Hi, I'd like us to do a complete myoelectric arm for people who have lost the left hand below the elbow: forearm plus a medium adult hand with five digits. Our customers are prosthetic clinics, who fit it to the wearer and service it afterwards. Expect about 120 a year, every forearm to a different scan. It's a premium product, so function comes before price. Each finger must move by itself, and the thumb must both swing across the palm and close. In air, a full close should take no more than 1.2 seconds. Grip ratings are 1.25 kg at each fingertip pad and 2.2 kg at the thumb's. Whatever is gripped must stay gripped without draining the battery.

The wearer must be able to hang a 20 kg bag on hooked fingers and take 20 kg on the flat palm. Fingers get knocked on door frames and have to survive that without a repair. The other hand sets the wrist: any turn, and a locked tilt of at least 20 degrees toward the palm and 10 back. The hand comes off without tools. Keep the whole arm under 1.2 kg, and the hand under 220 mm from where it comes off to the fingertip and 95 mm across the palm, thumb aside. It has to stand rain and hand washing, and what touches skin must be safe all day.

The clinics already use an eight-channel pattern-recognition controller, 66 x 26 x 13.5 mm, with eight electrode pairs, a reference and a CAN output. It takes 7.4 V and 0.4 W, so the arm runs on 7.4 V, for eight hours between charges. We have our own lathes, mills, polymer printers, moulding presses and assembly room, and regular suppliers for castings, sheet work, injection moulding, gears, heat treatment, plating, springs and circuit boards.

---

**What the loads mean**

Two loads of 20 kg size the structure. Flat on the palm, 196 N acts about 80 mm from the tilt axis and gives 15.7 N m at the wrist. In the hooked fingers it pulls lengthwise, 49 N on each finger if they share it. If the handle lies at the far end of a 38 mm first segment, a knuckle has to hold 49 N x 38 mm = 1.9 N m. The fingertip ratings are 12.3 N, and the thumb's is 21.6 N.

**Where the motors go**

Motors in the forearm would need tendons across a wrist that turns endlessly and comes off, and the stump, battery and controller already fill that space. Motors inside the fingers don't fit either: a 34 mm gearmotor and its worm reach 47 mm from the joint, and the first segment is 38 mm long. So each finger's motor lies in the palm behind its knuckle, in a stem that is one piece with the knuckle's gear case. The thumb has one motor inside it for closing and a shorter one in the palm for the swing, six in all.

Holding a grip without current decides the last gear stage. An efficient spur train of the same ratio would give about 2.9 N m per ampere. Four fingers holding the bag 20 mm from their knuckles (1 N m each) would then need about 0.33 A each all the time, and 4 x 0.33² x 3 ohm = 1.3 W would nearly double what the electronics draw. I take a single-start worm, module 0.5, on a 28-tooth wheel. Its lead angle is 4.8 degrees against about 6 degrees of friction, so it holds by itself. I pay with an efficiency of 0.43.

| Axis | Reduction | Rated / peak torque | Free speed |
|---|---|---|---|
| Finger | 44 x 28 | 1.19 / 1.40 N m | 97 deg/s |
| Thumb closing | 68 x 28 | 1.84 / 2.17 N m | 63 deg/s |
| Thumb swing | 36 x 28 | 0.61 / 2.17 N m | 179 deg/s |

A finger needs 90 degrees, so 0.93 s. The thumb needs 60 degrees to close, 0.95 s, and 83 to swing, 0.46 s. The swing only places the thumb, and its worm then holds it.

A self-locking worm can't give way when a finger is knocked. Between wheel and output shaft I put three balls in seats, pressed by two disc springs, which should let go at about 2.6 N m. The worm then sees 2.6 N m / 7 mm = 371 N of thrust. A thrust bearing takes that on one side and a hard plate under the worm's crowned nose on the other. Worm, wheel and hub are hardened 420 stainless.

**One motor for two finger joints**

A second motor in each finger would add four times 21 g, and more current. A steel link that crosses the middle joint does the work: while the knuckle goes from 2 to 92 degrees, the middle joint goes from 15 to 107 (8 to 109 in the little finger). The link also multiplies the tip's travel, so the effective lever at the pad reaches about 89 mm, and 1.19 N m leaves 13.4 N there.

**Palm**

The chassis, gear cases, finger segments and hard covers are PA12, powder-printed. At 120 a year these shapes, full of crossing bores and tunnels, justify neither moulds nor five-sided milling, and aluminium would weigh 2.7 times as much. The price is a soft material: it yields at about 45 N/mm2, and I allow 11 for lasting pressure. The chassis's seats for axles, bushes and splay pins are reamed.

The four stems pass through one rubber block into tunnels in the chassis. Each turns on a 3 mm splay pin, so a finger gives 3 to 4 degrees outward from the hand's middle. The pin also takes the bag's pull. It stands in the stem with 1.4 mm of its full width, so 49 N / (3 x 1.4 mm) = 11.7 N/mm2.

**A wrist that locks in plastic lugs**

The tilt lock is a pin 15 mm from the axis, in a sector with seats at -15, 0 and 25 degrees. It carries 15.7 N m / 15 mm = 1,046 N, of which 632 N lands on its inner seat. A bare 4.5 mm pin would press the printed lug with about 24 N/mm2. So the pin slides in two bronze bushes. The inner one is 12 mm across and brings that down to 632 / (12 x 4.85) = 10.9. The axles are 8 mm hollow stubs for the same reason: the sector's side takes 899 N, which is 10.4 N/mm2. The yoke with the sector is 7075 aluminium.

The hand's plug turns in an aluminium collar, and three ball plungers index it every 15 degrees. A sprung latch holds it in a groove. With the bag hanging, its tooth shows 196 N / (6 x 1.5 mm) = 22 N/mm2. Supply and bus cross on the axis through a bought four-pole slip ring, so the wrist can turn without end.

**Forearm to a scan**

A laminated shell needs a cast and a lay-up for each wearer. A printed one needs only the scan, so the shell is PA12, 2.5 mm thick and painted. Inside it sits a springy printed cup with a 1.2 mm wall. Two brim screws alone would let the shell hinge on the cup. A cone on the cup's closed end therefore stands in a bulkhead, 88 mm ahead of the screws, and takes 196 N x 319 / 88 = 710 N. Seventeen 316 stainless domes touch the skin.

Battery and controller snap into a cradle behind the collar. The motors' current goes from the panel's fuse and switch through a 15 A plug straight to the slip ring. The controller has its own thin feed and sends only the bus. In the hand, the supply's plug has seven poles and is too wide for any motor's socket. The leads of thumb and wrist have slack for their joints.

Grip pads and keypad are silicone. The cuff, the stretch panel on the back of the wrist and the thumb boot are chloroprene. All are press-moulded.

**Assembly and service**

Each gearbox closes sideways over its worm set and clutch. The bushes go into the bare chassis, then wrist, thumb, rubber block and fingers, and the splay pins drop in from the palm side. The faceplate follows with the board already on it, then cuff, lock pin and boot. The palm plate goes on last and keeps the splay pins in. For service, five screws free the palm plate and three more under it the faceplate. The rubber covers are held by a contact adhesive that peels. On the forearm, the cradle goes in on the collar, then the power plug from the elbow's end, then the cup.

**Against the brief**

The model that follows doesn't yet have what the three missed needs below call for. All three hold up the release, since a load could drop or water reach the electronics.

- Single fingers, thumb that swings and closes: met, six motors.
- Closing time: to be tested. The free speeds give 0.95 s at the slowest, and the thumb boot's drag comes on top.
- Fingertip 1.25 kg: to be tested. The drive gives 13.4 N against 12.3, and friction in the link and its pins comes off that. Thumb 2.2 kg: to be tested. It needs 1.81 N m of the rated 1.84, which leaves almost nothing for the boot's drag; for a moment the motor gives 2.17.
- Grip held without current: to be tested. By the angles it holds, but the margin is small and vibration may let it creep. So the board watches the motors' encoders and stops a digit with its motor as soon as it creeps, which takes a little charge.
- 20 kg bag: missed. Even with four fingers sharing it, the stems see 11.7 N/mm2 at the splay pins, just over the 11 I allow for long. With two they see 23, and the clutches let go if the handle lies more than 26 mm from the knuckles. Still to be worked out are a splay joint that keeps the stems under 11 N/mm2 with two fingers, and clutches, with the worms and bearings behind them, that hold more than 98 N x 38 mm = 3.7 N m. Knocks then come through harder. At the brim, the two nuts press the printed shell with 98 N / (6.6 x 1 mm) = 15 N/mm2, so their seats must get deeper.
- 20 kg on the palm: missed. The lugs are at 10.9 of the 11 N/mm2 I allow, and the lock pin's neck bends with about 650 N/mm2, half its yield. In the middle lock and the one toward the palm, the pin bears on two narrow shoulders of the yoke's seat, with 1,046 / (0.95 x 4 mm) = 275 N/mm2. The rotation detents hold only about 1.1 N m, so a load more than 5.6 mm off the wrist's axis turns the hand. Still to be worked out is a pin that locks each 15-degree step until the other hand draws it, for a load at the palm's edge, 196 N x 45 mm = 8.8 N m. The locked hand then passes such a load on to the axles, 20 mm apart: at the thumb's edge, 40 mm from where I reckoned the 899 N, it adds 196 N x 40 / 20 = 392 N, and the lugs on the sector's side see 14.9 N/mm2. They must stay under 11 there too. So must the brim nuts' seats: against the cone's 710 N the two nuts hold 710 - 196 = 514 N, which is 257 N / (6.6 x 1 mm) = 39 N/mm2.
- Knocks: to be tested, with the clutch's raised torque. Pushed inward, a finger's stem has only 0.3 mm of play in its tunnel and no clutch to release it, so there it has to withstand the knock by its strength alone.
- Wrist: met, any turn in 15-degree steps, 25 degrees toward the palm and 15 back. Removal without tools: met, the latch's button moves 2 mm and its tooth holds by 1.5.
- Mass: to be tested. I expect 1,035 g, of which the forearm's share is an estimate.
- Size: met, 198 mm from the collar's face and 82.5 mm across.
- Rain and washing: missed. Water drains through the palm past sealed motors and a varnished board. Only the wrist's contacts and the keypad have squeezed seals. The board's plugs stand open in that water, and rain can run between shell and cup to the battery and controller. Both places need seals that the model doesn't have yet.
- Skin: to be tested. 316 and PA12 are chosen for it. At the brim, shell and cup measure 4.15 mm with the gap between them, so a 5 mm screw sunk in the shell would leave its nut about 1 mm proud inside the cup. Each screw's head therefore stands on a pad 1.2 mm high outside, and the two nuts lie 0.2 mm below the cup's surface.
- Controller and 7.4 V: met. The cradle's pocket is 26.4 x 13.9 mm for the controller's 26 x 13.5, the 20-pole plug takes all 17 electrode leads, and the two-cell battery gives 7.4 V. At the peak the slip ring carries its full 6 A.
- Eight hours: to be tested. The electronics can draw 0.2 A, 1.6 of the 2 Ah, which leaves 0.4 Ah for the motors.
- Price: not costed.

design.py (build123d, millimetres) builds the pieces and their assembly, and ends with product, the parts list, where each made piece names the folder of its shop programs. Its other words: bodies: what moves as one, the first standing still; joins: how the copies of a body hold; joints: a tree, each at 0 in the pose drawn; stops: copies that meet at the end of a range; loops: pins that close a linkage; couples: gears, screws, belts and cables; followers: pushed along until they touch; springs: their two ends; cables: drawn only; order: each copy with the way it comes from, and how far; show: about six seconds of the product at work; stands: false if it is held, hung or bolted down; mounted: what a wall, door or bench holds; slings: cloth or cord fast to two bodies; bends: pressed aside as the other moves; carries: the load of its use; yearly: how many are made in a year; spec: the ratings, loads, sizes and flows of such a product; drives: what moves each axis; tools: tool points with their payload. Part 1 of 4:

FILE: design.py
"""Below-elbow myoelectric prosthesis: forearm socket, quick-disconnect flexion wrist and a left hand with six motors."""
import functools
import math
from bisect import bisect
from itertools import accumulate

from build123d import *


# The hand's frame: X toward the fingertips, Y toward the thumb, Z out of the palm, origin on the wrist axis at the hand's base.
# A segment's frame: X along it, Y along its joint, Z toward its gripping side. A gearbox's frame: Y along the hub, the motor toward -X.
LOW = (Align.CENTER, Align.CENTER, Align.MIN)
HIGH = (Align.CENTER, Align.CENTER, Align.MAX)
CUT, KEEP = Mode.SUBTRACT, Mode.INTERSECT
ALONG_X, ALONG_Y, AGAINST_X, AGAINST_Y, FLIP = Rot(0, 90, 0), Rot(-90, 0, 0), Rot(0, -90, 0), Rot(90, 0, 0), Rot(180, 0, 0)


# ================================================================ sizes
# ---- the skin: rows (x, y0, y1, z0, z1, fullness, widest line, tilt, dip, flute)
FOREARM = ((-308, -39, 30, 12, 73, (3, 2.6), 37, 2), (-275, -40, 33, -1, 75, (3, 2.8), 32, 2), (-250, -42, 34, -14, 73, (3, 3), 25, 2), (-228, -42, 35, -20, 65, (2.7, 2.45), 19),
           (-208, -39, 37, -26, 54, (2.3, 2.1), 12), (-190, -42, 41, -33, 50, 2.1, 8), (-168, -45, 44, -37, 51, 2.1, 7), (-145, -45, 43, -37, 48, 2.1, 6),
           (-115, -41, 40, -35, 43, 2.1, 4), (-80, -35, 34, -32, 36, 2, 2), (-45, -28, 28, -28, 28, 2, 0), (-24, -27, 27, -27, 27, 2, 0), (-4, -27, 27, -27, 27, 2, 0))
STUMP = FOREARM[:4] + ((-208, -38.3, 36, -24.1, 54, (2.3, 2.1), 12), (-190, -35, 35, -25, 45, 2.1, 10), (-168, -31, 31, -23, 39, 2, 8), (-120, -26, 26, -20, 32, 2, 6))  # the socket's closed end
PALM = ((-2, -26, 26, -26, 26, 2, 0), (8, -26, 26, -26, 26, 2, 0), (18, -27.5, 28.5, -25.5, 24.5, 2.1, 0), (28, -29.5, 32, -25.5, 21.5, 2.2, 0, 1, 0),
        (38, -33, 35, -25, 18.5, (2.6, 2.4), 0, 2, 1), (50, -37, 37, -24, 17, (3, 2.6), 0, 3, 2.5), (65, -41, 37, -23, 16.5, (3.3, 2.7), 1, 3, 4.5),
        (80, -44, 36, -21, 16.5, (3.6, 2.9), 2, 2.5, 5), (92, -45.5, 35, -18, 16.5, (3.8, 3.2), 3, 2, 5), (104, -45.5, 32.5, -15, 16.5, (4, 4.2), 3, 1.5, 4))
KNUCKLES = ((80, -44, 36, -21, 16.5, (3.6, 2.9), 2, 2.5, 5, 0), (92, -45.5, 35, -18, 16.5, (3.8, 3.2), 3, 2, 5, 0.3), (104, -45.5, 32.5, -14.5, 16.5, (4, 5.5), 3, 1.5, 4, 3),
            (113, -45.5, 29.5, -12.5, 16.5, (4.4, 6.5), 3, 1.5, 3, 3.5), (122, -45, 29, -11.5, 16.5, (4.4, 6.5), 3, 1.5, 3, 3.5))
VALLEYS, VALLEY_WIDTH = (-25.5, -7.3, 10.7), 3.5
THUMB = ((44, -11.5, 11.5, -19, 5, 2.4), (58, -11, 11, -18.5, 3.5, 2.3), (72, -9.5, 9.5, -17.5, 0.5, 2.1), (82, -8, 8, -17, -1.5, 2.1), (96, -7, 7, -16, -3.5, 2.1))
THUMB_BOOT = ((-23, -19, 19, -27, 14, 2.1), (8, -19, 19, -24.5, 15.5, 2.1), (20, -17, 17, -22, 13, 2.2), (36, -13.5, 13.5, -20.4, 8.5, 2.4), (52, -11.6, 11.6, -19.4, 4.6, 2.4))
BOOT_DOME, THUMB_DOME, DISTAL_DOME, STUMP_DOME, BOOT_STRETCH = 20, 8, 6, 26, 0.6
COVER_WALL, RUBBER_WALL, SHELL_WALL, SEAM = 1.6, 2, 2.5, 0.15

# ---- the seams of the hand, as plans (x, y, radius)
BLOCK_REAR, BLOCK_FRONT = ((86.5, -50), (93.5, -5), (96, 40)), ((105, -50), (116, -7), (118.5, 40))
BLOCK_HOLLOW, BLOCK_GRIP = ((82, -20.5), (99.5, -20.5), (103, -5), (103, 40), (82, 40)), 0.2
SPLIT = ((-12, -13), (108, -1))  # the line between palm plate and faceplate, seen from the side
BOOT_PLAN, BOOT_LOW, BOOT_EDGE = ((7, 60), (7, -21.5, 8), (32.5, -27, 5), (32.5, 1, 7), (61, 1, 6), (61, 60)), -6, 11.5
PLATE_REAR = 38
PLATE_PLAN = ((PLATE_REAR, -60), (PLATE_REAR, -30, 8), (32.5, -22, 8), (32.5, 1, 7), (61, 1, 6), (61, 60), (120, 60), (120, -60))
FACE_PLAN = ((PLATE_REAR, -60), (PLATE_REAR, -31, 20), (33, -12, 30), (33, 12, 22), (61, 35.5, 10), (61, 60), (120, 60), (120, -60))
PANEL_PLAN, PANEL_HIGH = ((8.5, -19.5, 4), (29, -26, 4), (29, 27, 4), (8.5, 20, 4)), -8
PALM_FIELDS = (((42.5, -33.5, 4), (53.5, -35.5, 4), (53.5, -7, 1.5), (41.5, -7, 1.5)),
               ((58, -38.3, 4), (68, -40.3, 4), (73.5, -8, 40), (75, 32.5, 2.4), (69.5, 32.5, 2.4), (68, -3, 8), (62, -9, 6)),
               ((74, -41.8, 4.5), (83.5, -43, 4.5), (89.5, -5, 60), (91.5, 31.5, 5), (81, 32, 5), (79.5, -6, 60)))
PALM_SCREWS = ((50.5, -13.5), (71.5, -9.5), (75.5, 15), (89.5, 4.5), (88.5, -16))
PALM_RECESS, PALM_PILOT, PALM_BOSS, PALM_CLEAR = 6, 5.6, 5.2, 2  # under each screw: the deck's recess, the middle boss, the other four, the hole (ISO 273 coarse)
SKIRT_RELIEF = ((37.5, -40), (37.5, -29.5), (66, -40))  # the corner of the deck that the palm plate's skirt passes on its way in
LUG_RELIEF = (55, 67, 30, 35.3, -10, 0)  # x0, x1, y0, y1, z0, z1: the flat inside the other skirt that passes the rotator's lug
FIELD_DEPTH, RIM_WIDTH, NET_WIDTH, CELL_DEPTH, RIB_WIDTH, RIB_HEIGHT = 0.3, 2.3, 0.9, 0.7, 2.2, 0.7
BOOT_RIBS, WRIST_RIB, BOOT_ARCH, BOOT_CELLS, PALM_CELLS = (26, 34, 42, 50.5), 16, (-3, -1, 16.7), (18, 13), (30, 15)

# ---- worm gearbox, the same in all six drives
MODULE, TEETH, WORM_PITCH_D, WORM_LENGTH, BACKLASH = 0.5, 28, 6, 9, 0.035
WHEEL_BACK, WHEEL_FACE, WHEEL_BORE = -1, 1.75, 6.5
CENTRES, LEAD, LEAD_ANGLE = (MODULE * TEETH + WORM_PITCH_D) / 2, math.pi * MODULE, math.degrees(math.atan(MODULE / WORM_PITCH_D))
WORM_D, WORM_ROOT = WORM_PITCH_D + 2 * MODULE, WORM_PITCH_D - 2.5 * MODULE
WORM_BEARING, HUB_BEARING, BEARING_FLANGE = (4, 9, 2.5), (6, 10, 3), (11.2, 0.6)  # 618/4 and MF106-2RS: bore, outside, width
WORM_SHOULDER, WORM_TAIL, TANG, TANG_PLAY, TANG_SLOT = 5.4, -12, 0.95, 0.05, 2.4
THRUST_BEARING, THRUST_WASHER, WASHER_PLAY = (4, 9, 4), 1.2, 0.2  # F4-9M: bore, outside, height
WORM_SHIM, THRUST_PLATE, NOSE_R, END_FLOAT = (6, 0.2), (6, 1), 20, 0.05  # outside, thickness; the shim is picked to give the worm its end float
THRUST_FACE = WORM_SHOULDER + WORM_BEARING[2] + WORM_SHIM[1]
MOTOR_D, MOTOR_FLATS, MOTOR_FACE, MOTOR_LONG, MOTOR_SHORT = 12, 10, -13.3, 34, 24
HUB_END, HUB_SHOULDER, HUB_FLANGE, HUB_HEX, HEX_PLAY, CLUTCH_FACE = 7.1, 3.9, 12, 4, 0.03, 2
BALL_D, BALL_CIRCLE, BALL_ANGLES, BALL_POCKET, BALL_HOLE, BALL_SEAT = 2, 4.7, (0, 110, 230), 1.5, 2.05, 1.3  # uneven, so that the clutch engages in one position only
DISC_SPRING, CIRCLIP, SHIM = (6.2, 12.5, 0.7, 0.85), (5.7, 0.8, 0.7), (6, 8, 0.5)  # DIN 2093 A 12.5, squeezed from 1 to 0.85; DIN 471 6: groove, its width, thickness
SPRING_SEAT = WHEEL_BACK - 2 * DISC_SPRING[3]
HOUSING_HALF, CHAMBER_HALF, CHAMBER_R, STEM_TOP, STEM_BOTTOM, STEM_CORNER, STEM_WALL, STEM_CHAMFER = 7, 4.5, 7.7, -2.4, -16.3, 3.4, 1, 0.7
KNUCKLE_PROFILE = ((0, 0, 10.3), (-13, 0.2, 2.8), (-9, -11.3, 5), (4.1, -4.4, 13.4))
THUMB_PROFILE = ((0, 0, 9.6), (-12.5, 0.2, 2.8), (-9, -11.3, 5), (5.6, -11.3, 5), (9.6, -4, 2.8))
KNUCKLE_SCREWS, THUMB_SCREWS, SCREW_SEAT = ((13.8, -6), (3.2, -15.7), (-12.5, 0)), ((9.7, -4), (-12, 0)), -2.6
DISC_D, DISC_KEY, DISC_FACE, DISC_EDGE, DISC_STUB, DISC_HOLE, DISC_SINK = 12, 8.5, 9.1, 0.2, 1.5, 2.2, 4.6
ROSETTE_D, LOBE_R, ROSETTE_PLAY, DISC_RECESS = 11.7, 1.5, 0.05, 12.2
PT_D, PT_PILOT, PT_CLEAR, PT_HEAD, PT_HEAD_H, PT_PITCH = 1.6, 1.3, 1.8, 3, 1.2, 0.57  # thread-forming screw for plastics
LEAD_D, PIN_D, REAM_OVER, PRESS, ANCHOR_DEPTH = 1.1, 2, 0.03, 0.03, 5.7
LEAD_WINDOW = (5.5, 2 * LEAD_D + 0.4, 4)
M3_CLEAR, M3_SINK = 3.4, 6.8

# ---- fingers: knuckle (x, y, z), fan, size, bend at the knuckle, splay
FINGERS = {"index": ((117.5, 20, 10.5), 1, "long", 31.5, 4), "middle": ((118, 1.5, 9), -2, "long", 32, 3),
           "ring": ((114.5, -17, 7.5), -5, "long", 30.5, -3), "little": ((106.5, -35.5, 7), -8, "short", 34, -4)}
PROXIMAL, DISTAL, LINK = {"long": 38, "short": 32}, {"long": 34.5, "short": 29.5}, {"long": 34.2, "short": 28.9}
FINGER_OPEN, FINGER_SHUT, MIDDLE_SHUT = 2, 92, 110
SPLAY_PIVOT = {f: -26 if f == "little" else -32 for f in FINGERS}  # along the stem
SPLAY_PIN, SPLAY_FOOT = (3, 6), STEM_TOP - 1.7
TAPER_X, TAPER_ANGLE = -36, 6.5  # the stem's top falls toward its end
STEM_PLAY, TUNNEL_REAR, TUNNEL_WALL, TUNNEL_FLOOR, BOARD_ROOM = 0.3, -39, 3, 3.5, 2.6  # the chassis's tunnel round each stem: play, end along the stem, wall, floor, and the room left over the board
ANCHOR, CRANK = (11.1, 12), (9.4, 28)  # the link's pins on the knuckle housing and the distal segment: radius, angle
LINK_THICK, LINK_EYE, LINK_WAIST = 2.5, 2.1, 2.8
CHEEK_R, CHEEK_GAP, EAR_R, TONGUE_HALF = 10, 7.2, 7.4, 4.5
PIVOT_D, PIVOT_HEAD, PIVOT_BORE, PIVOT_SEAT, PIVOT_TOP, PIVOT_MOUTH = 5, 8, 3.5, 6.5, 7.3, 0.6
GRIP_SUNK, GRIP_PROUD, PAD_THICK, PAD_SCREW, PAD_RIB = 0.4, 0.45, 1.4, 13.4, 2.1

# ---- thumb
THUMB_AXIS, THUMB_REACH, THUMB_TURN, THUMB_LIFT, THUMB_TWIST = (39, 18, 3), 14, 32, 52, -22
TURN_RANGE, LIFT_RANGE = (-3, 80), (12, 72)
ROTATOR_X, CARRIER, CARRIER_HALF, CARRIER_FLOOR, CARRIER_PLAY = 56.5, (-11.7, 10.2), 9, 3, 0.1
SHAFT_JOURNAL, SHAFT_REAR, JOURNAL_FACE = 3.9, 19.5, 25.2
ROTATOR_LUGS, LUG_TOP, LUG_THICK = ((14.9, -3.4), (-21, 10)), -4, 3.8
KEEL, NECK_CORNER = THUMB_AXIS[2] + STEM_TOP + 0.3, 6  # the deck's underside over the rotator's stem, and its inside corner ahead of the thumb
KEEL_RUNOUT = ((61, KEEL), (68, 3.8), (75, 3.8), (80, 2.4))  # from the side: it runs out into the deck and the ribs between the stems
TURN_STOP, STOP_FRONT, STOP_REACH, STOP_RELIEF = 84, 33.5, (-3, 14), 20.8  # the ledge on which the carrier lands: its angle, its front, its ends along the cheek, the diameter left to the carrier's foot
THUMB_TAIL, THUMB_COLLAR, SLEEVE, THUMB_PAD_SCREW = 56, 45, (52, 72), 80

# ---- wrist
FLEX_X, LOCK_ARM, LOCKS, LOCK_D, LOCK_NECK, LOCK_STROKE, LOCK_SLOT = 11, 15, (-15, 0, 25), 4.5, 3.3, 4.5, 3.5
LOCK_PLAY, LOCK_STEM, SECTOR_R, LOCK_CLIP = 0.05, 3, (5, 5, 4.3), (3.2, 7, 0.6)  # DIN 6799 3.2: groove, outside, thickness
LOCK_GUIDE, LOCK_POCKET, NECK_R, CLIP_SEAT, BUTTON_X = 4, 5.8, 0.5, -2, 23.5
AXLE_D, EAR_IN, EAR_OUT, YOKE_EAR_R, YOKE_BASE, YOKE_SIZE, YOKE_CORNER, YOKE_HOLE = 8, 8, 12, 6.5, (2, 5), (29, 37), 4, 9
YOKE_SCREWS = tuple((y, z) for y in (-10, 10) for z in (-14.3, 14.3))
CENTRING_Z, CENTRING, CENTRING_D, CENTRING_SEAT = 11, (4.2, 19), 6.6, 7
LUG_IN, LUG_OUT, CHASSIS_SIDE, BUTTON_SIZE, BUTTON_Y, BUTTON_FLOOR, BOSS_SIZE, BOSS_Y = 2, 18, -25, (10.5, 5.4), (-34, -29.5), 1.2, (16, 10), -33
LOCK_SPRING = (BUTTON_Y[1], -19.5)
LUG_R, LUG_ROOT, LUG_BOSS, EAR_PLAY, SPRING_ROOM = 5.6, (17.5, 15.5), (15, 3), 0.15, 4  # the lugs' root: x, half height; the boss round an axle's knurl: diameter, length
AXLE_BORE, INNER_BUSH_D, OUTER_BUSH_D, BUSH_SUNK, CONE_HEAD, HEAD_RIM, LEAD_IN, REAMER_RUNOUT = 5, 12, 13, 0.1, 0.4, 0.2, 0.3, 0.5
PLUG_D, PLUG_NECK, PLUG_FLANGE, PLUG_REAR, COAX_D, COAX_REAR, GLUE_GAP = 38, 42, 47, -29.7, 12, -14, 0.05
COLLAR_D, COLLAR_FACE, COLLAR_FLOOR, COLLAR_REAR, SHELL_END = 48.8, -9, -30, -34, -9.5
COLLAR_SCREWS, COLLAR_SCREW_X = tuple(43 + 72 * k for k in range(5)), -15
ORING, ORING_X, ORING_GROOVE, SEAL_D, SEAL_LEAD, PLUG_STEP = (34.5, 1.5), -26.7, (34.7, 2), 37, 1.4, -21
VENT_D, VENT_R = 2, 10
LATCH_X, LATCH_WIDE, LATCH_FLOOR, LATCH_STROKE, LATCH_TOOTH, LATCH_GROOVE = (-23.5, -1.5), 6, 10.5, 2, -19.5, 42
LATCH_SCREW_X, LATCH_SPRING_X, LATCH_TOPS, LATCH_BUTTON = -14, -6, (20.5, 18.5, 23), -7.5
LATCH_RAMP, LATCH_HOLE, LATCH_RECESS, LATCH_POCKET = 2, 3.1, (4.4, 2.5), (4.2, 5)
DETENT_R, DETENTS, DETENT_HOLE, DETENT_DEPTH, PLUNGER_SIZE, PLUNGER_BALL = 14, 24, 2.5, 1.5, (5, 13), 3.5
PLUNGER_ANGLES = (60, 180, 300)

# ---- board and keypad
KEYPAD_AT, KEYPAD_TILT, KEYPAD_SIZE, KEYPAD_FLANGE, KEY_D, LIGHT_PIPE = (67.5, 2.5, -21.6), -7, (39, 17), 1.6, 9.5, 1.5
KEYS = tuple((12.6 * k, 1) for k in (-1, 0, 1))
LAMPS = ((12.6, -6.3), (0, -6.3), (-12.6, -6.3), (6.6, 5), (-6, 5))
BOARD_SIZE, BOARD_CENTRE, BOARD_CORNER, BOARD_THICK, BOARD_LIFT = (49, 37.5), (-3, -1.5), 1, 1, 4.8
SWITCH_HIGH, KEY_GAP, RIM_SQUEEZE = 1.9, 0.2, 0.6
BOARD_SCREWS = ((-3.2, -17.2), (16, -17.2), (-12.5, 13), (16, 13.8))
SOCKETS = {"index": (-6.5, 11.9, 0), "middle": (-6.5, 2, 0), "ring": (-6.5, -7.9, 0), "little": (-24, -14.4, 180),
           "thumb": (-24, 11.9, 180), "wrist": (-23.9, -1.25, 180), "rotator": (-13.1, -16.65, -90)}  # x, y on the board, and the way its mouth faces
MOTOR_POLES, SUPPLY_POLES, HEAVY_PITCH = 6, 7, 1.5  # the supply's plug is too wide for any motor's socket
FACE_SCREWS, FACE_BOSS_TOP, FACE_POST_D = ((38.5, -25.5), (54, -31), (80, 30.3)), -9, 5.4

# ---- forearm: the trim lines of shell and socket as (angle from the top toward the thumb, x)
TRIM_CENTRE, WING_ANGLE = 25, 92
SHELL_TRIM = ((0, -199), (27, -204), (55, -211), (65, -230), (70, -251), (80, -270), (93, -283), (112, -258), (135, -222), (160, -211), (180, -209), (-155, -210), (-130, -213), (-120, -228),
              (-119, -247), (-103, -263), (-92, -279), (-79, -268), (-69, -250), (-65, -232), (-68, -211), (-60, -198), (-35, -194))
SOCKET_TRIM = ((5, -215), (25, -220), (39, -231), (42, -244), (37, -254), (35, -261), (42, -269), (53, -278), (69, -291), (90, -299), (118, -268), (140, -238), (160, -229), (180, -227),
               (-155, -229), (-135, -236), (-126, -245), (-120, -255), (-104, -271), (-87, -292), (-70, -282), (-60, -264), (-51, -240), (-51, -222), (-43, -211), (-20, -211))
SOCKET_GAP, SOCKET_WALL, BRIM_SUNK = 0.45, 1.2, 1.5
BRIM_PAD, BRIM_NUT = 1.2, (-4.55, -3.5)  # the pad under a brim screw's head; below its top, the nut's seat in the socket and the socket's in the shell
BRIM_SCREWS = ((-226, 22, -1), (-232, 22, 1))
CUP_PILOT, CUP_PLAY, BULKHEAD = ((48.5, -146), (46, -136)), 0.4, 3  # the cone on the socket's closed end (diameter, x), its play in the shell's seat, and the web under that seat
ELECTRODE_ROWS, LEAD_SPREAD, LEAD_SLOT = tuple(22.5 + 45 * k for k in range(8)), 14, (10.5, 32.5)  # the angle between a row's two leads, and their slot in that web: width, reach
PANEL_AT, PANEL_SIZE, PANEL_WINDOW, PANEL_CORNERS, PANEL_SUNK, BEZEL_HIGH, BEZEL_CROWN = (-133.5, 52.5), (47, 24), (41, 18), (2.5, 2), 2.1, 4.1, 45
BUTTON_AT, BUTTON_PLATE, BUTTON_OFF = (-89, 52), (25, 18), 3.5
ELECTRODES = tuple((x, angle) for angle in ELECTRODE_ROWS for x in (-168, -152)) + ((-160, 180),)  # eight pairs and a reference
BATTERY, CONTROLLER, CRADLE_WALL = (-102, -44, 15.5, -15.5, 2.5), (-110, -44, 13, 4, 17.5), 1.4  # x0, x1, half width, z0, z1
CRADLE_REAR, CRADLE_PLAY, CRADLE_BARB, CRADLE_ARM = -85, 0.2, 0.6, 6
CRADLE_SCREWS = ((-21.6, 0), (21.6, 0))
XT_SIZE, XT_SOCKET, XT_GRIP, XT_NOSE, XT_WALL = (10.2, 5.2), 10.7, 5, 5.5, 0.6  # Amass XT30U: its section, the lengths of the socket and of the plug's grip and nose, the shroud
XT_PAD, XT_RIB, XT_CUPS, LEAD_NOTCH = 1, (1.2, 4), 8, (13, 5)  # that socket's pad and ribs under the cradle, the gap for its solder cups, and the notch for its leads
POWER_LEAD_D, SIGNAL_LEAD_D = 1.5, 0.8  # AWG 20 and AWG 28, in ETFE

# ---- motors: length, rpm without load, ohms, ratio of the planetary head and its efficiency, amperes rated and at the board's limit
VOLTS, WORM_EFFICIENCY = 7.4, 0.43
WINDINGS = {"Finger": (MOTOR_LONG, 20000, 3, 44, 0.75, 0.85, 1), "Thumb": (MOTOR_LONG, 20000, 3, 68, 0.75, 0.85, 1), "Rotator": (MOTOR_SHORT, 30000, 2.9, 36, 0.85, 0.7, 2.5)}

PITCH, AXIS_HEIGHT = 3.8, 28


# ================================================================ shapes that many pieces use
def sin(degrees):
    return math.sin(math.radians(degrees))


def cos(degrees):
    return math.cos(math.radians(degrees))


def polar(r, degrees):
    return r * cos(degrees), r * sin(degrees)


def outline(*corners):
    """A flat face through corners (x, y), or (x, y, radius) where one is rounded."""
    face = Face(Wire.make_polygon([c[:2] for c in corners]))
    for x, y, radius in (c for c in corners if len(c) > 2):
        face = face.fillet_2d(radius, [face.vertices().sort_by_distance((x, y, 0))[0]])
    return face if face.normal_at().Z > 0 else -face


def belt(*circles):
    """The face inside a belt that runs anticlockwise round circles (x, y, radius)."""
    pairs = list(zip(circles, circles[1:] + circles[:1]))
    ways = [math.degrees(math.atan2(b[1] - a[1], b[0] - a[0]) - math.acos((a[2] - b[2]) / math.dist(a[:2], b[:2]))) for a, b in pairs]
    on = lambda c, way: Vector(c[0], c[1]) + Vector(polar(c[2], way))
    edges = []
    for (a, b), way, following in zip(pairs, ways, ways[1:] + ways[:1]):
        edges += [Edge.make_line(on(a, way), on(b, way)), Edge.make_three_point_arc(on(b, way), on(b, way + (following - way) % 360 / 2), on(b, following))]
    return Face(Wire(edges))


def ahead(arc, shift=0, reach=60):
    """The face that lies ahead of an arc through three points (behind it, if reach is negative)."""
    a, b, c = (Vector(x + shift, y) for x, y in arc)
    return Face(Wire([Edge.make_three_point_arc(a, b, c), *Wire.make_polygon([c, c + (reach, 0), a + (reach, 0), a], close=False).edges()]))


def upright(face, z0, z1):
    """A plan extruded along Z."""
    return Solid.extrude(Pos(0, 0, z0) * face, (0, 0, z1 - z0))


def across(face, y0, y1):
    """A side view (X, Z) extruded along Y."""
    return Solid.extrude(Pos(0, y0, 0) * (Plane.XZ * face), (0, y1 - y0, 0))


def lengthwise(face, x0, x1):
    """An end view (Y, Z) extruded along X."""
    return Solid.extrude(Pos(x0, 0, 0) * (Plane.YZ * face), (x1 - x0, 0, 0))


def block(x0, x1, y0, y1, z0, z1):
    return Solid.make_box(x1 - x0, y1 - y0, z1 - z0, Plane((x0, y0, z0)))


def rod(d, start, end):
    way = Vector(end) - Vector(start)
    return Solid.make_cylinder(d / 2, way.length, Plane(start, z_dir=way))


def oblong(u0, u1, v0, v1, radius):
    return outline((u0, v0, radius), (u1, v0, radius), (u1, v1, radius), (u0, v1, radius))


def centred(size, radius, grow=0):
    return oblong(-size[0] / 2 - grow, size[0] / 2 + grow, -size[1] / 2 - grow, size[1] / 2 + grow, radius + grow)


def turned(*profile):
    """A piece revolved about Z from its half section (diameter, z)."""
    with BuildPart() as part:
        with BuildSketch(Plane.XZ):
            add(outline(*((d / 2, *rest) for d, *rest in profile)))
        revolve(axis=Axis.Z)
    return part.part


def tube(bore, outside, z0, z1):
    return turned((bore, z0), (outside, z0), (outside, z1), (bore, z1))


def hexagon(flats):
    return outline(*(polar(flats / math.sqrt(3), 60 * k) for k in range(6)))


def section(x, y0, y1, z0, z1, above, below, mid, tilt, dip, flute, points=12):
    """The outline across X, widest at height mid. above, below: 2 an ellipse, 5 nearly square.
    The top rises by tilt toward y1 and sinks by dip in its middle; flute is the depth of the valleys between the knuckles."""
    edges = []
    for high, power, top in ((z1 - mid, above, 1), (z0 - mid, below, 0)):
        fine = []
        for k in range(241):
            u = math.copysign(abs(cos(k * 0.75)) ** (2 / power), 120 - k)
            y, rise = (y0 + y1 + (y1 - y0) * u) / 2, abs(sin(k * 0.75)) ** (2 / power) if 0 < k < 240 else 0
            valley = flute * sum(math.exp(-abs((y - at) / VALLEY_WIDTH) ** 1.6) for at in VALLEYS)
            fine.append(Vector(x, y, mid + rise * (high + (tilt * u - dip * (1 - u * u) ** 2 - valley / 3 if top else valley))))
        run = [0, *accumulate((b - a).length for a, b in zip(fine, fine[1:]))]
        spots = [(bisect(run, s := run[-1] * k / points) - 1, s) for k in range(1, points)]
        through = [fine[0], *(fine[i] + (fine[i + 1] - fine[i]) * ((s - run[i]) / (run[i + 1] - run[i])) for i, s in spots), fine[-1]]
        ways = [Vector(0, 0, math.copysign(run[-1] / points, way * high)) for way in (1, -1)]
        edges.append(Edge.make_spline(through, ways, parameters=list(range(points + 1)), scale=False))
    return Wire(edges)


def filled(row):
    """A row with what it leaves off."""
    fullness = row[5] if isinstance(row[5], tuple) else (row[5], row[5])
    return (*row[:5], *fullness, row[6] if len(row) > 6 else (row[3] + row[4]) / 2, *(*row[7:], 0, 0, 0)[:3])


def dome(row, depth):
    """Rows that close an end over depth."""
    x, y0, y1, z0, z1, above, below, mid = row[:8]
    y = (y0 + y1) / 2
    return [(x + depth * (1 - math.sqrt(1 - f * f)), y + (y0 - y) * f, y + (y1 - y) * f, mid + (z0 - mid) * f, mid + (z1 - mid) * f, above, below, mid, 0, 0, 0)
            for f in (0.1, 0.25, 0.4, 0.55, 0.7, 0.8, 0.9, 0.96, 1)]


def even(rows, count):
    """Rows at even steps, on curves through the given ones that never overshoot them."""
    steps = [math.hypot(b[0] - a[0], max(abs(v - u) for u, v in zip(a[1:5], b[1:5]))) for a, b in zip(rows, rows[1:])]
    rates = [[(v - u) / h for u, v in zip(a, b)] for a, b, h in zip(rows, rows[1:], steps)]
    slopes = [rates[0], *([2 * p * q / (p + q) if p * q > 0 else 0 for p, q in zip(a, b)] for a, b in zip(rates, rates[1:])), rates[-1]]
    out = []
    for i in range(count):
        s, k = i * sum(steps) / (count - 1), 0
        while k < len(steps) - 1 and s > steps[k]:
            s, k = s - steps[k], k + 1
        t, h = s / steps[k], steps[k]
        out.append([(1 + 2 * t) * (1 - t) ** 2 * a + t * (1 - t) ** 2 * h * p + t * t * (3 - 2 * t) * b + t * t * (t - 1) * h * q
                    for a, b, p, q in zip(rows[k], rows[k + 1], slopes[k], slopes[k + 1])])
    return out


def laid(rows, wall=0, start=0, end=0, count=18):
    """The rows of a body, wall further in, with domes of depth start and end."""
    rows = [filled(r) for r in rows]
    near = [(rows[max(k - 1, 0)], rows[min(k + 1, len(rows) - 1)]) for k in range(len(rows))]
    rows = [(r[0], *(r[i] + wall * math.hypot(1, (b[i] - a[i]) / (b[0] - a[0])) * (1 if i % 2 else -1) for i in range(1, 5)), *r[5:]) for r, (a, b) in zip(rows, near)]
    if start:
        rows = dome((rows[0][0] + wall, *rows[0][1:]), start - wall) + rows[1:]
    if end:
        rows = rows[:-1] + dome((rows[-1][0] - wall, *rows[-1][1:]), wall - end)[::-1]
    return even(rows, count)


@functools.cache
def body(rows, wall=0, start=0, end=0, count=18, points=12):
    """A smooth solid along X through rows; with wall, the same solid so much further in (further out, if negative)."""
    return Solid.make_loft([section(*r, points) for r in laid(rows, wall, start, end, count)])


def seat(solid, start, way):
    """The place where a ray from inside leaves a solid, with Z along the outward normal and X toward the fingers."""
    point, normal = max(solid.find_intersection_points(Axis(start, way)), key=lambda hit: (hit[0] - Vector(start)).dot(Vector(way)))
    return Plane(point, x_dir=Vector(1, 0, 0) - normal * normal.X, z_dir=normal).location


def honeycomb(solid, around, along, wanted):
    """The shallow hexagonal cells of a boot, as cutters with hollow floors: around a lofted solid and along it, where wanted(middle) says so."""
    top, bottom = sorted(solid.faces().filter_by(GeomType.BSPLINE).sort_by(SortBy.AREA)[-2:], key=lambda f: -f.position_at(0.5, 0.5).Z)
    turned_round = (top.position_at(0, 0.5) - bottom.position_at(0, 0.5)).length < 1
    place = lambda u, v: (top, u % 2, v) if u % 2 < 1 else (bottom, 2 - u % 2 if turned_round else u % 2 - 1, v)
    cells = []
    for i in range(around):
        for j in range(1, along - i % 2):
            u, v = (i + 0.25) * 2 / around, (j + i % 2 / 2) / along
            face, *at = place(u, v)
            middle = face.position_at(*at)
            if not wanted(middle):
                continue
            plane = Plane(middle, z_dir=face.normal_at(middle))
            spots = [place(u + cos(60 * k) * 4 / 3 / around, v + sin(60 * k) / math.sqrt(3) / along) for k in range(6)]
            corners = [plane.to_local_coords(f.position_at(a, b)) for f, a, b in spots]
            crown = sum(c.X ** 2 + c.Y ** 2 for c in corners) / max(-2 * sum(c.Z for c in corners), 1)
            cell = upright(outline(*((c.X, c.Y) for c in (c - c.normalized() * NET_WIDTH * 0.6 for c in corners))), -3, 0.9)
            cells.append(plane * (cell - Pos(0, 0, -crown - CELL_DEPTH) * ALONG_Y * Solid.make_sphere(crown)))
    return cells

# ================================================================ the worm gearbox
WORM_NOSE = THRUST_FACE - END_FLOAT
WORM_PROFILE = ((WORM_BEARING[0] - 0.7, WORM_NOSE), (WORM_BEARING[0], WORM_NOSE - 0.35), (WORM_BEARING[0], WORM_SHOULDER), (WORM_ROOT - 0.1, WORM_SHOULDER), (WORM_ROOT - 0.1, WORM_LENGTH / 2),
                (WORM_D, WORM_LENGTH / 2 - 0.7), (WORM_D, 0.7 - WORM_LENGTH / 2), (WORM_ROOT - 0.1, -WORM_LENGTH / 2), (WORM_ROOT - 0.1, -WORM_SHOULDER), (WORM_BEARING[0], -WORM_SHOULDER),
                (WORM_BEARING[0], WORM_TAIL + 0.25), (WORM_BEARING[0] - 0.5, WORM_TAIL))


def worm_gap(d):
    """The width of the thread's groove at that diameter."""
    return LEAD / 2 + BACKLASH + (d - WORM_PITCH_D) * math.tan(math.radians(20))


def make_worm():
    """Single start, right hand; a slot in its tail takes the motor's tang. Its thrust goes to the thrust bearing on its tail, or the other way through its crowned nose to the thrust plate."""
    groove = Plane.XZ * outline(*((d / 2, way * worm_gap(d) / 2) for d, way in ((WORM_ROOT, -1), (WORM_D + 0.3, -1), (WORM_D + 0.3, 1), (WORM_ROOT, 1))))
    turn = Solid.sweep(groove, Edge.make_helix(LEAD, LEAD, WORM_PITCH_D / 2), is_frenet=True)
    with BuildPart() as worm:
        add(turned((0, WORM_NOSE), *WORM_PROFILE, (0, WORM_TAIL)))
        with Locations((0, 0, WORM_NOSE - NOSE_R)):
            crown = Sphere(NOSE_R, mode=Mode.PRIVATE)
        add(block(-5, 5, -5, 5, WORM_SHOULDER, WORM_NOSE + 1) - crown, mode=CUT)
        for k in range(-4, 3):
            add(Pos(0, 0, (k + 0.5) * LEAD) * turn, mode=CUT)
        with Locations((0, 0, WORM_TAIL)):
            Box(TANG + TANG_PLAY, WORM_D, TANG_SLOT, align=LOW, mode=CUT)
    return worm.part


def make_thrust_plate():
    """A disc of hard strip, on which the worm's nose pivots."""
    with BuildPart() as plate:
        Cylinder(THRUST_PLATE[0] / 2, THRUST_PLATE[1], align=LOW)
    return plate.part


def wheel_outline():
    """Involute teeth at 20 degrees."""
    pitch = MODULE * TEETH / 2
    base, root, tip = pitch * cos(20), pitch - 1.25 * MODULE, pitch + MODULE
    involute = lambda r: math.degrees(math.sqrt(max(r * r / base ** 2 - 1, 0)) - math.acos(min(base / r, 1)))
    half = lambda r: 90 / TEETH - math.degrees(BACKLASH / 2 / pitch) + involute(pitch) - involute(r)
    edges = []
    for k in range(TEETH):
        at = lambda r, side, k=k: polar(r, 360 * k / TEETH + side * half(r))
        edges += [Edge.make_three_point_arc(at(root, -1), at(pitch, -1), at(tip, -1)), Edge.make_line(at(tip, -1), at(tip, 1)),
                  Edge.make_three_point_arc(at(tip, 1), at(pitch, 1), at(root, 1)), Edge.make_line(at(root, 1), at(root, -1, k + 1))]
    return Face(Wire(edges))


def make_worm_wheel():
    """It runs free on the hub, and drives it through three balls. Hardened steel in MoS2 grease: at breakaway its teeth bear 570 N/mm2, too much for bronze."""
    twist = math.degrees(2 * math.tan(math.radians(LEAD_ANGLE)) / (MODULE * TEETH))
    with BuildPart() as wheel:
        loft([Pos(0, 0, z) * Rot(0, 0, z * twist) * wheel_outline() for z in (WHEEL_BACK, WHEEL_FACE)], ruled=True)
        Cylinder(WHEEL_BORE / 2, 3 * WHEEL_FACE, mode=CUT)
        with Locations(*((*polar(BALL_CIRCLE, angle), WHEEL_FACE) for angle in BALL_ANGLES)):
            Cylinder(BALL_HOLE / 2, BALL_POCKET, align=HIGH, mode=CUT)
    return wheel.part


HUB_PROFILE = ((HUB_BEARING[0] - 0.5, -HUB_END), (HUB_BEARING[0], -HUB_END + 0.25), (HUB_BEARING[0], WHEEL_BACK), (WHEEL_BORE - 0.05, WHEEL_BACK + 0.2), (WHEEL_BORE - 0.05, CLUTCH_FACE),
               (HUB_FLANGE, CLUTCH_FACE), (HUB_FLANGE, HUB_SHOULDER - 0.5), (7, HUB_SHOULDER - 0.5), (7, HUB_SHOULDER), (HUB_BEARING[0], HUB_SHOULDER), (HUB_BEARING[0], HUB_END - 0.25),
               (HUB_BEARING[0] - 0.5, HUB_END))
HUB_GROOVE = (CIRCLIP[0], SPRING_SEAT - CIRCLIP[2], SPRING_SEAT - CIRCLIP[2] + CIRCLIP[1])


def make_clutch_hub():
    """The output shaft. Two disc springs in series press the balls into its flange's seats with 460 N; they climb out at 2.6 N m, either way.
    The springs then give 0.24 of the 0.3 that is left to them. The wheel's back is ground to set that torque."""
    with BuildPart() as hub:
        add(turned((0, -HUB_END), *HUB_PROFILE, (0, HUB_END)))
        add(tube(HUB_GROOVE[0], HUB_FLANGE, *HUB_GROOVE[1:]), mode=CUT)
        with BuildSketch():
            add(hexagon(HUB_HEX + HEX_PLAY))
            with Locations(*(polar(BALL_CIRCLE, angle) for angle in BALL_ANGLES)):
                Circle(BALL_SEAT / 2)
        extrude(amount=HUB_END, both=True, mode=CUT)
    return hub.part


def make_circlip():
    groove, _, thick = CIRCLIP
    eyes = [polar(4.3, angle) for angle in (-24, 24)]
    with BuildPart() as clip:
        with BuildSketch():
            with Locations((-0.25, 0)):
                Circle(3.9)
            with Locations(*eyes):
                Circle(1.2)
                Circle(0.575, mode=CUT)
            Circle(groove / 2 - 0.04, mode=CUT)
            with Locations((4, 0)):
                Rectangle(4, 1.2, mode=CUT)
        extrude(amount=thick)
    return clip.part


def make_disc_spring():
    bore, outside, thick, high = DISC_SPRING
    return turned((bore, 0), (outside, high - thick), (outside, high), (bore, thick))


def rosette(play=0):
    """Six round lobes with round hollows between them: the key by which a knuckle disc turns a cheek."""
    ring = ROSETTE_D / 2 - LOBE_R
    far = ring * cos(30) + math.sqrt(4 * LOBE_R ** 2 - (ring * sin(30)) ** 2)
    meet = lambda lobe, hollow: Vector(polar(ring, lobe)) + (Vector(polar(far, hollow)) - Vector(polar(ring, lobe))).normalized() * (LOBE_R + play)
    return Face(Wire([edge for a in range(0, 360, 60) for edge in (Edge.make_three_point_arc(meet(a, a - 30), polar(ring + LOBE_R + play, a), meet(a, a + 30)),
                                                                   Edge.make_three_point_arc(meet(a, a + 30), polar(far - LOBE_R + play, a + 30), meet(a + 60, a + 30)))]))


def make_knuckle_disc(tapped=False):
    """Its hexagon stands in the hub and its rosette in the cheek; one screw, set with threadlocker, draws a pair against the hub's ends."""
    with BuildPart() as disc:
        add(turned((0, DISC_KEY), (DISC_D, DISC_KEY), (DISC_D, DISC_FACE - DISC_EDGE), (DISC_D - 2 * DISC_EDGE, DISC_FACE), (0, DISC_FACE)))
        add(upright(rosette(), HUB_END, DISC_KEY))
        with BuildSketch(Plane.XY.offset(DISC_STUB)):
            add(hexagon(HUB_HEX))
        extrude(amount=HUB_END - DISC_STUB)
        with Locations((0, 0, DISC_FACE)):
            Hole(1, 10) if tapped else CounterSinkHole(DISC_HOLE / 2, DISC_SINK / 2, 10, 90)
    return disc.part


def make_tapped_disc():
    return make_knuckle_disc(tapped=True)


def stem_end(motor):
    return MOTOR_FACE - motor - STEM_WALL


def motor_section(play=0):
    with BuildSketch() as flatted:
        Circle(MOTOR_D / 2 + play)
        Rectangle(2 * MOTOR_D, MOTOR_FLATS + 2 * play, mode=KEEP)
    return flatted.sketch.face()


def housing_outside(profile, motor, play=0):
    """The gear case with the stem in which the motor lies."""
    half = HOUSING_HALF + play
    with BuildPart() as outside:
        add(across(belt(*((x, z, r + play) for x, z, r in profile)), -half, half))
        fillet(outside.edges().filter_by(lambda e: abs(e.center().Y) > 1), 3.2 + play)
        add(lengthwise(oblong(-half, half, STEM_BOTTOM - play, STEM_TOP + play, STEM_CORNER + play), stem_end(motor) - play, profile[2][0]))
        chamfer(outside.faces().sort_by(Axis.X)[0].edges(), STEM_CHAMFER)
    return outside.part

def housing(profile, motor, screws, lead_side):
    """Both halves as one, with the rooms for wheel, worm, bearings and motor. The motor's lead comes out below (-1), behind (0) or above (1)."""
    rear, bearing_end, thrust_end = MOTOR_FACE - motor, WORM_SHOULDER + WORM_BEARING[2], THRUST_FACE + THRUST_BEARING[2]
    with BuildPart() as case:
        add(housing_outside(profile, motor))
        with Locations(ALONG_Y):
            Cylinder(CHAMBER_R, 2 * CHAMBER_HALF, mode=CUT)
            Cylinder(HUB_BEARING[1] / 2, 20, mode=CUT)
        for d, x0, x1 in ((WORM_D + 0.7, -WORM_SHOULDER, WORM_SHOULDER), (WORM_BEARING[1], -thrust_end, 0.3 - WORM_SHOULDER), (WORM_BEARING[1], WORM_SHOULDER - 0.3, THRUST_FACE),
                          (THRUST_BEARING[1] + 0.5, THRUST_WASHER - thrust_end, -bearing_end), (THRUST_BEARING[0] + 0.6, MOTOR_FACE, 0), (THRUST_PLATE[0] + 0.2, 0, THRUST_FACE + THRUST_PLATE[1])):
            add(rod(d, (x0, 0, -CENTRES), (x1, 0, -CENTRES)), mode=CUT)
        add(Pos(0, 0, -CENTRES) * lengthwise(motor_section(0.04), rear - 0.05, MOTOR_FACE), mode=CUT)
        with Locations((rear + 3.4, 0, -CENTRES + lead_side * 6.5) if lead_side else (rear, 0, -CENTRES)):
            Box(*LEAD_WINDOW, mode=CUT)
        for x, z in screws:
            add(rod(PT_HEAD + 0.3, (x, -10, z), (x, SCREW_SEAT, z)), mode=CUT)
            add(rod(PT_CLEAR, (x, -10, z), (x, 0, z)), mode=CUT)
            add(rod(PT_PILOT, (x, -1, z), (x, 4.3, z)), mode=CUT)
    return case.part


def half_of(whole, side):
    with BuildPart() as half:
        add(whole)
        split(bisect_by=Plane.XZ, keep=Keep.TOP if side < 0 else Keep.BOTTOM)
    return half.part


def link_room(pin, first, last):
    """The slot in which the link swings about one of its pins, between two angles."""
    with BuildSketch() as swing:
        add(belt(*((*at, LINK_WAIST / 2 + 0.2) for at in ((0, 0), polar(16, first), polar(16, (first + last) / 2), polar(16, last)))))
        add(belt((0, 0, LINK_EYE + 0.25), *((*polar(3.4, angle), LINK_WAIST / 2) for angle in (first, last))))
    return across(Pos(polar(*pin)) * swing.sketch.face(), -LINK_THICK / 2 - 0.2, LINK_THICK / 2 + 0.2)


def stem_taper(play=0):
    """The wedge that a finger's stem leaves to the deck above it."""
    end, top = stem_end(MOTOR_LONG) - 1, STEM_TOP + play
    return across(outline((end, top - (TAPER_X - end) * math.tan(math.radians(TAPER_ANGLE))), (TAPER_X, top), (TAPER_X, top + 1), (end, top + 1)), -10, 10)


@functools.cache
def knuckle_housing():
    x, z = polar(*ANCHOR)
    with BuildPart() as case:
        add(housing(KNUCKLE_PROFILE, MOTOR_LONG, KNUCKLE_SCREWS, -1))
        add(stem_taper(), mode=CUT)
        with Locations((stem_end(MOTOR_LONG), 0, -CENTRES - MOTOR_FLATS / 2)):  # the lead lies back in this notch while the stem goes through its tunnel
            Box(*LEAD_WINDOW, align=HIGH, mode=CUT)
        add(link_room(ANCHOR, 8, 130), mode=CUT)
        add(rod(PIN_D + REAM_OVER, (x, -ANCHOR_DEPTH, z), (x, ANCHOR_DEPTH, z)), mode=CUT)
        add([rod(SPLAY_PIN[0] + 0.2, (pivot, 0, SPLAY_FOOT), (pivot, 0, 0)) for pivot in sorted(set(SPLAY_PIVOT.values()))], mode=CUT)
    return case.part


@functools.cache
def thumb_housing():
    """Its tail carries the thumb's tip."""
    with BuildPart() as case:
        add(housing(THUMB_PROFILE, MOTOR_LONG, THUMB_SCREWS, 1))
        add(lengthwise(oblong(-4.5, 4.5, -14, -4, 1.5), -THUMB_TAIL - 5, stem_end(MOTOR_LONG)))
        add(rod(PT_CLEAR, (-THUMB_TAIL, -5, -9), (-THUMB_TAIL, 0, -9)), mode=CUT)
        add(rod(PT_PILOT, (-THUMB_TAIL, -1, -9), (-THUMB_TAIL, 5, -9)), mode=CUT)
    return case.part


@functools.cache
def rotator_housing():
    """A lug on each half fixes it under the chassis."""
    (nose_x, nose_y), (side_x, side_y), (screw_x, screw_z) = *ROTATOR_LUGS, THUMB_SCREWS[0]
    with BuildPart() as case:
        add(housing(THUMB_PROFILE, MOTOR_SHORT, THUMB_SCREWS, 0))
        add(upright(outline((8.6, nose_y - 2.8), (nose_x + 2.1, nose_y - 2.8, 2), (nose_x + 2.1, nose_y + 2.8, 2), (11.2, nose_y + 2.8), (11.2, -3), (8.6, -3)), LUG_TOP - LUG_THICK, LUG_TOP))
        add(rod(PT_HEAD + 0.3, (screw_x, -10, screw_z), (screw_x, SCREW_SEAT, screw_z)), mode=CUT)
        add(upright(outline((side_x - 3.5, 6.3), (side_x + 3.5, 6.3), (side_x + 3.5, side_y + 2.6, 2.5), (side_x - 3.5, side_y + 2.6, 2.5)), LUG_TOP - LUG_THICK, LUG_TOP))
        with Locations(*((x, y, LUG_TOP) for x, y in ROTATOR_LUGS)):
            Cylinder(PT_CLEAR / 2, LUG_THICK, align=HIGH, mode=CUT)
    return case.part


def make_knuckle_cover():
    return half_of(knuckle_housing(), -1)


def make_knuckle_case():
    return half_of(knuckle_housing(), 1)


def make_thumb_cover():
    return half_of(thumb_housing(), -1)


def make_thumb_case():
    return half_of(thumb_housing(), 1)


def make_rotator_cover():
    return half_of(rotator_housing(), -1)


def make_rotator_case():
    return half_of(rotator_housing(), 1)


# ================================================================ fingers
def proximal_rows(size):
    length = PROXIMAL[size]
    return ((-12, -9, 9, -12, 12, 5), (0, -9, 9, -12, 12, 5), (13, -9, 9, -12, 10.8, 4.5), (length - 10, -8, 8, -9.8, 8.6, 4), (length, -7, 7, -8, 7.7, 4), (length + 9, -6.8, 6.8, -7.7, 7.6, 4))


def proximal_body(size, wall=0):
    return body(proximal_rows(size), wall, count=12)


def grip_zone(size):
    length = PROXIMAL[size]
    return across(outline((12.5, 14), (14.5, 0, 20), (17.5, -8, 6), (21, -10.5, 2), (21.5, -15), (length - 3, -15), (length - 4.5, -8, 3), (length - 11, -4.5, 6), (length - 12.5, 14)), -12, 12)


def disc_seat(part_side):
    """The opening for a knuckle disc in the cheek on that side."""
    with BuildPart() as opening:
        add(upright(rosette(ROSETTE_PLAY), 0, 12))
        with Locations((0, 0, DISC_KEY)):
            Cylinder(DISC_RECESS / 2, 4, align=LOW)
    return (ALONG_Y if part_side > 0 else AGAINST_Y) * opening.part


def make_proximal(size="long"):
    """A fork over the knuckle housing, with a tunnel for the link and two ears for the middle joint."""
    length = PROXIMAL[size]
    bulge = (Rot(0, 0, -FINGER_OPEN) * Pos(*KNUCKLE_PROFILE[3][:2])).position
    with BuildPart() as room:
        add(across(belt((0, 0, KNUCKLE_PROFILE[0][2] + 0.3), (-20, -6, 8), (bulge.X, bulge.Y, KNUCKLE_PROFILE[3][2] + 0.3)), -CHEEK_GAP, CHEEK_GAP))
        fillet(room.edges().filter_by(lambda e: abs(e.center().Y) > 1), 2.6)
        add(across(outline((-15, 15), (-15, -16), (8.5, -16), (8.5, 0), (6.5, 15)), -CHEEK_GAP, CHEEK_GAP))
    with BuildPart() as segment:
        add(proximal_body(size))
        add(grip_zone(size) - proximal_body(size, GRIP_SUNK), mode=CUT)
        with BuildSketch(Plane.XZ):
            Circle(CHEEK_R)
            add(outline((0, -CHEEK_R), (12, -CHEEK_R + 0.6), (19, -12), (19, -16), (length, -16), (length, 16), (12, 16), (10, 11.5), (0, CHEEK_R)))
            with Locations((length, 0)):
                Circle(EAR_R)
        extrude(amount=12, both=True, mode=KEEP)
        add(room.part, mode=CUT)
        add(across(outline((5, 7), (5, -8), (16, -6.5), (length - 8, -1), (length - 8, 7)), -LINK_THICK / 2 - 0.35, LINK_THICK / 2 + 0.35), mode=CUT)
        add(upright(oblong(length - 10.3, length + 14, -TONGUE_HALF - 0.2, TONGUE_HALF + 0.2, 1.2), -2.8, 12), mode=CUT)
        add(across(belt((length, 0, EAR_R - 0.3), (length + 8, -4, EAR_R + 1.5)), -TONGUE_HALF - 0.2, TONGUE_HALF + 0.2), mode=CUT)
        add(rod(PIVOT_D + 0.25, (length, -9, 0), (length, 9, 0)), mode=CUT)
        for side in (-1, 1):
            add(disc_seat(side), mode=CUT)
            add(rod(PIVOT_HEAD + 0.4, (length, side * (PIVOT_SEAT - 0.1), 0), (length, side * 10, 0)), mode=CUT)
    return segment.part


def make_proximal_grip(size="long"):
    """A silicone band, ribbed on its sides, where things are wedged between the fingers."""
    with BuildPart() as ribs:
        with BuildSketch(Plane.XZ):
            with Locations(*(Pos(x, 0) * Rot(0, 0, -32) for x in range(8, PROXIMAL[size] - 6, 2))):
                Rectangle(0.7, 18)
            Rectangle(80, 14.5, mode=KEEP)
        extrude(amount=12, both=True)
        add(proximal_body(size, -GRIP_PROUD + 0.3), mode=CUT)
    with BuildPart() as grip:
        add(proximal_body(size, -GRIP_PROUD))
        add(grip_zone(size), mode=KEEP)
        add(ribs.part, mode=CUT)
        add(proximal_body(size, GRIP_SUNK), mode=CUT)
    return grip.part


def distal_body(size, wall=0):
    length = DISTAL[size]
    rows = ((-8, -6.7, 6.7, -7.6, 7, 3.2), (2, -6.7, 6.7, -7.6, 7, 3.2), (11, -6.6, 6.6, -7.6, 6.4, 2.8), (length - 12, -6.5, 6.5, -7, 4.8, 2.7), (length, -6.2, 6.2, -6.2, 3.2, 2.6))
    return body(rows, wall, end=DISTAL_DOME, count=22)


def pad_zone(size):
    length = DISTAL[size]
    return across(outline((11.2, 10), (11.2, 3.4, 1), (15.5, 0.6, 8), (length + 2, -3.9), (length + 2, 10)), -9, 9)


def pad_screw_seat(size):
    return seat(distal_body(size), (PAD_SCREW, 0, 0), (0, 0, 1)) * Pos(0, 0, -0.9)


def chevrons(first, last, axis_z):
    """Nested cones that cut the ribs of a grip tip."""
    count = int((last - first) / PAD_RIB)
    return [Pos(0, 0, axis_z) * ALONG_X * turned((1, x), (28, x + 9.5), (28, x + 10.3), (1, x + 0.8)) for x in (first + k * PAD_RIB for k in range(count))]


def make_distal(size="long"):
    """Its tongue turns between the proximal's ears; the link pulls on a pin in its slot."""
    x, z = polar(*CRANK)
    with BuildPart() as segment:
        add(distal_body(size))
        add(pad_zone(size) - distal_body(size, PAD_THICK), mode=CUT)
        with BuildSketch(Plane.XZ):
            Circle(EAR_R - 0.7)
            add(outline((0, -EAR_R + 0.7), (4.5, -9), (40, -9), (40, 9), (4, 9), (0, EAR_R - 0.7)))
        extrude(amount=9, both=True, mode=KEEP)
        folded = polar(9, MIDDLE_SHUT - 90)
        for side in (-1, 1):
            add(across(belt((0, 0, EAR_R + 0.35), (folded[1], folded[0], EAR_R + 0.5), (-9, 0, EAR_R + 0.35)), *sorted((side * TONGUE_HALF, side * 9))), mode=CUT)
        add(link_room(CRANK, 100, 183), mode=CUT)
        add(rod(PIVOT_D, (0, -9, 0), (0, 9, 0)), mode=CUT)
        add(rod(PIN_D - PRESS, (x, -9, z), (x, 9, z)), mode=CUT)
        with Locations(pad_screw_seat(size)):
            Cylinder(PT_PILOT / 2, 4.8, align=HIGH, mode=CUT)
    return segment.part


def make_grip_tip(size="long"):
    """A ribbed silicone pad that hooks over the fingertip; one screw holds its root."""
    with BuildPart() as pad:
        add(distal_body(size))
        add(pad_zone(size), mode=KEEP)
        add(Compound(chevrons(PAD_SCREW + 0.6, DISTAL[size] - 4, 7.5)) - distal_body(size, 0.4), mode=CUT)
        add(distal_body(size, PAD_THICK), mode=CUT)
        with Locations(pad_screw_seat(size)):
            Cylinder(PT_HEAD / 2 + 0.1, 3, align=LOW, mode=CUT)
            Cylinder(PT_CLEAR / 2, 4, mode=CUT)
    return pad.part


def link_outline(size):
    length = LINK[size]
    with BuildSketch() as link:
        with Locations((0, 0), (length, 0)):
            Circle(LINK_EYE)
        with Locations((length / 2, 0)):
            Rectangle(length, LINK_WAIST)
        fillet(link.vertices().filter_by(lambda v: abs(abs(v.Y) - LINK_WAIST / 2) < 0.01), 2)
    return link.sketch.face()


def make_link(size="long"):
    with BuildPart() as link:
        extrude(link_outline(size), LINK_THICK, dir=(0, 0, 1))
        with Locations((0, 0), (LINK[size], 0)):
            Hole((PIN_D + REAM_OVER) / 2)
    return link.part


PIVOT_PROFILE = ((PIVOT_D - 0.5, 0.3), (PIVOT_D + 0.06, 0.8), (PIVOT_D + 0.06, PIVOT_SEAT), (PIVOT_HEAD, PIVOT_SEAT), (PIVOT_HEAD, PIVOT_SEAT + 0.4), (PIVOT_HEAD - 0.8, PIVOT_TOP))


def make_pivot():
    """Two are pressed into each distal segment, where their knurl bites; the proximal's ears turn under their heads."""
    return turned((PIVOT_BORE, PIVOT_PROFILE[0][1]), *PIVOT_PROFILE, (PIVOT_BORE + 2 * PIVOT_MOUTH, PIVOT_TOP), (PIVOT_BORE, PIVOT_TOP - PIVOT_MOUTH))


def make_little_proximal():
    return make_proximal("short")


def make_little_grip():
    return make_proximal_grip("short")


def make_little_distal():
    return make_distal("short")


def make_little_grip_tip():
    return make_grip_tip("short")


def make_little_link():
    return make_link("short")


def middle_bend(size, knuckle):
    """The crossed four-bar: how far the middle joint bends at that angle of the knuckle."""
    reach = Vector(polar(*ANCHOR)) - Vector(polar(PROXIMAL[size], knuckle))
    spread = math.acos((reach.length ** 2 + CRANK[0] ** 2 - LINK[size] ** 2) / (2 * reach.length * CRANK[0]))
    return (math.degrees(math.atan2(reach.Y, reach.X) - spread) - knuckle - CRANK[1]) % 360


# ================================================================ where the digits stand in the hand
def knuckle_place(finger):
    at, fan = FINGERS[finger][:2]
    return Pos(*at) * Rot(0, 0, fan)


def proximal_place(finger):
    return knuckle_place(finger) * Rot(0, -FINGERS[finger][3], 0)


def distal_place(finger):
    size, bend = FINGERS[finger][2:4]
    return proximal_place(finger) * Pos(PROXIMAL[size], 0, 0) * Rot(0, -middle_bend(size, bend), 0)


def link_place(finger):
    (ax, az), (bx, bz) = polar(*ANCHOR), polar(*CRANK)
    end = (knuckle_place(finger).inverse() * distal_place(finger) * Pos(bx, 0, bz)).position
    return knuckle_place(finger) * Pos(ax, -LINK_THICK / 2, az) * Rot(0, -math.degrees(math.atan2(end.Z - az, end.X - ax)), 0) * ALONG_Y


CARRIER_PLACE = Pos(*THUMB_AXIS) * Rot(-THUMB_TURN, 0, 0)
THUMB_PLACE = CARRIER_PLACE * Pos(0, 0, THUMB_REACH) * Rot(0, -THUMB_LIFT, 0) * FLIP
THUMB_GEARBOX = THUMB_PLACE * Rot(0, 0, 180)
ROTATOR_GEARBOX = Pos(ROTATOR_X, *THUMB_AXIS[1:]) * Rot(0, 0, 90)
KEYPAD_PLACE = Pos(*KEYPAD_AT) * Rot(0, KEYPAD_TILT, 0)  # Z points into the hand
BOARD_PLACE = KEYPAD_PLACE * Pos(0, 0, BOARD_LIFT)
LOCK_X = FLEX_X + LOCK_ARM


# ================================================================ thumb
def thumb_body(wall=0):
    return body(THUMB, wall, end=THUMB_DOME, count=20)


THUMB_FACE = Pos(0, 0, -8.5) * Rot(THUMB_TWIST, 0, 0)  # the pad is turned toward the fingers


def thumb_pad_zone():
    return THUMB_FACE * across(outline((THUMB_PAD_SCREW - 2.3, 12), (THUMB_PAD_SCREW - 2.3, 2.6, 1.5), (THUMB_PAD_SCREW + 2, -0.8, 8), (99, -5), (99, 12)), -12, 12)


def thumb_screw_seat():
    start = (THUMB_FACE * Pos(THUMB_PAD_SCREW, 0, 0)).position
    return seat(thumb_body(), start, (THUMB_FACE * Pos(THUMB_PAD_SCREW, 0, 1)).position - start) * Pos(0, 0, -0.9)
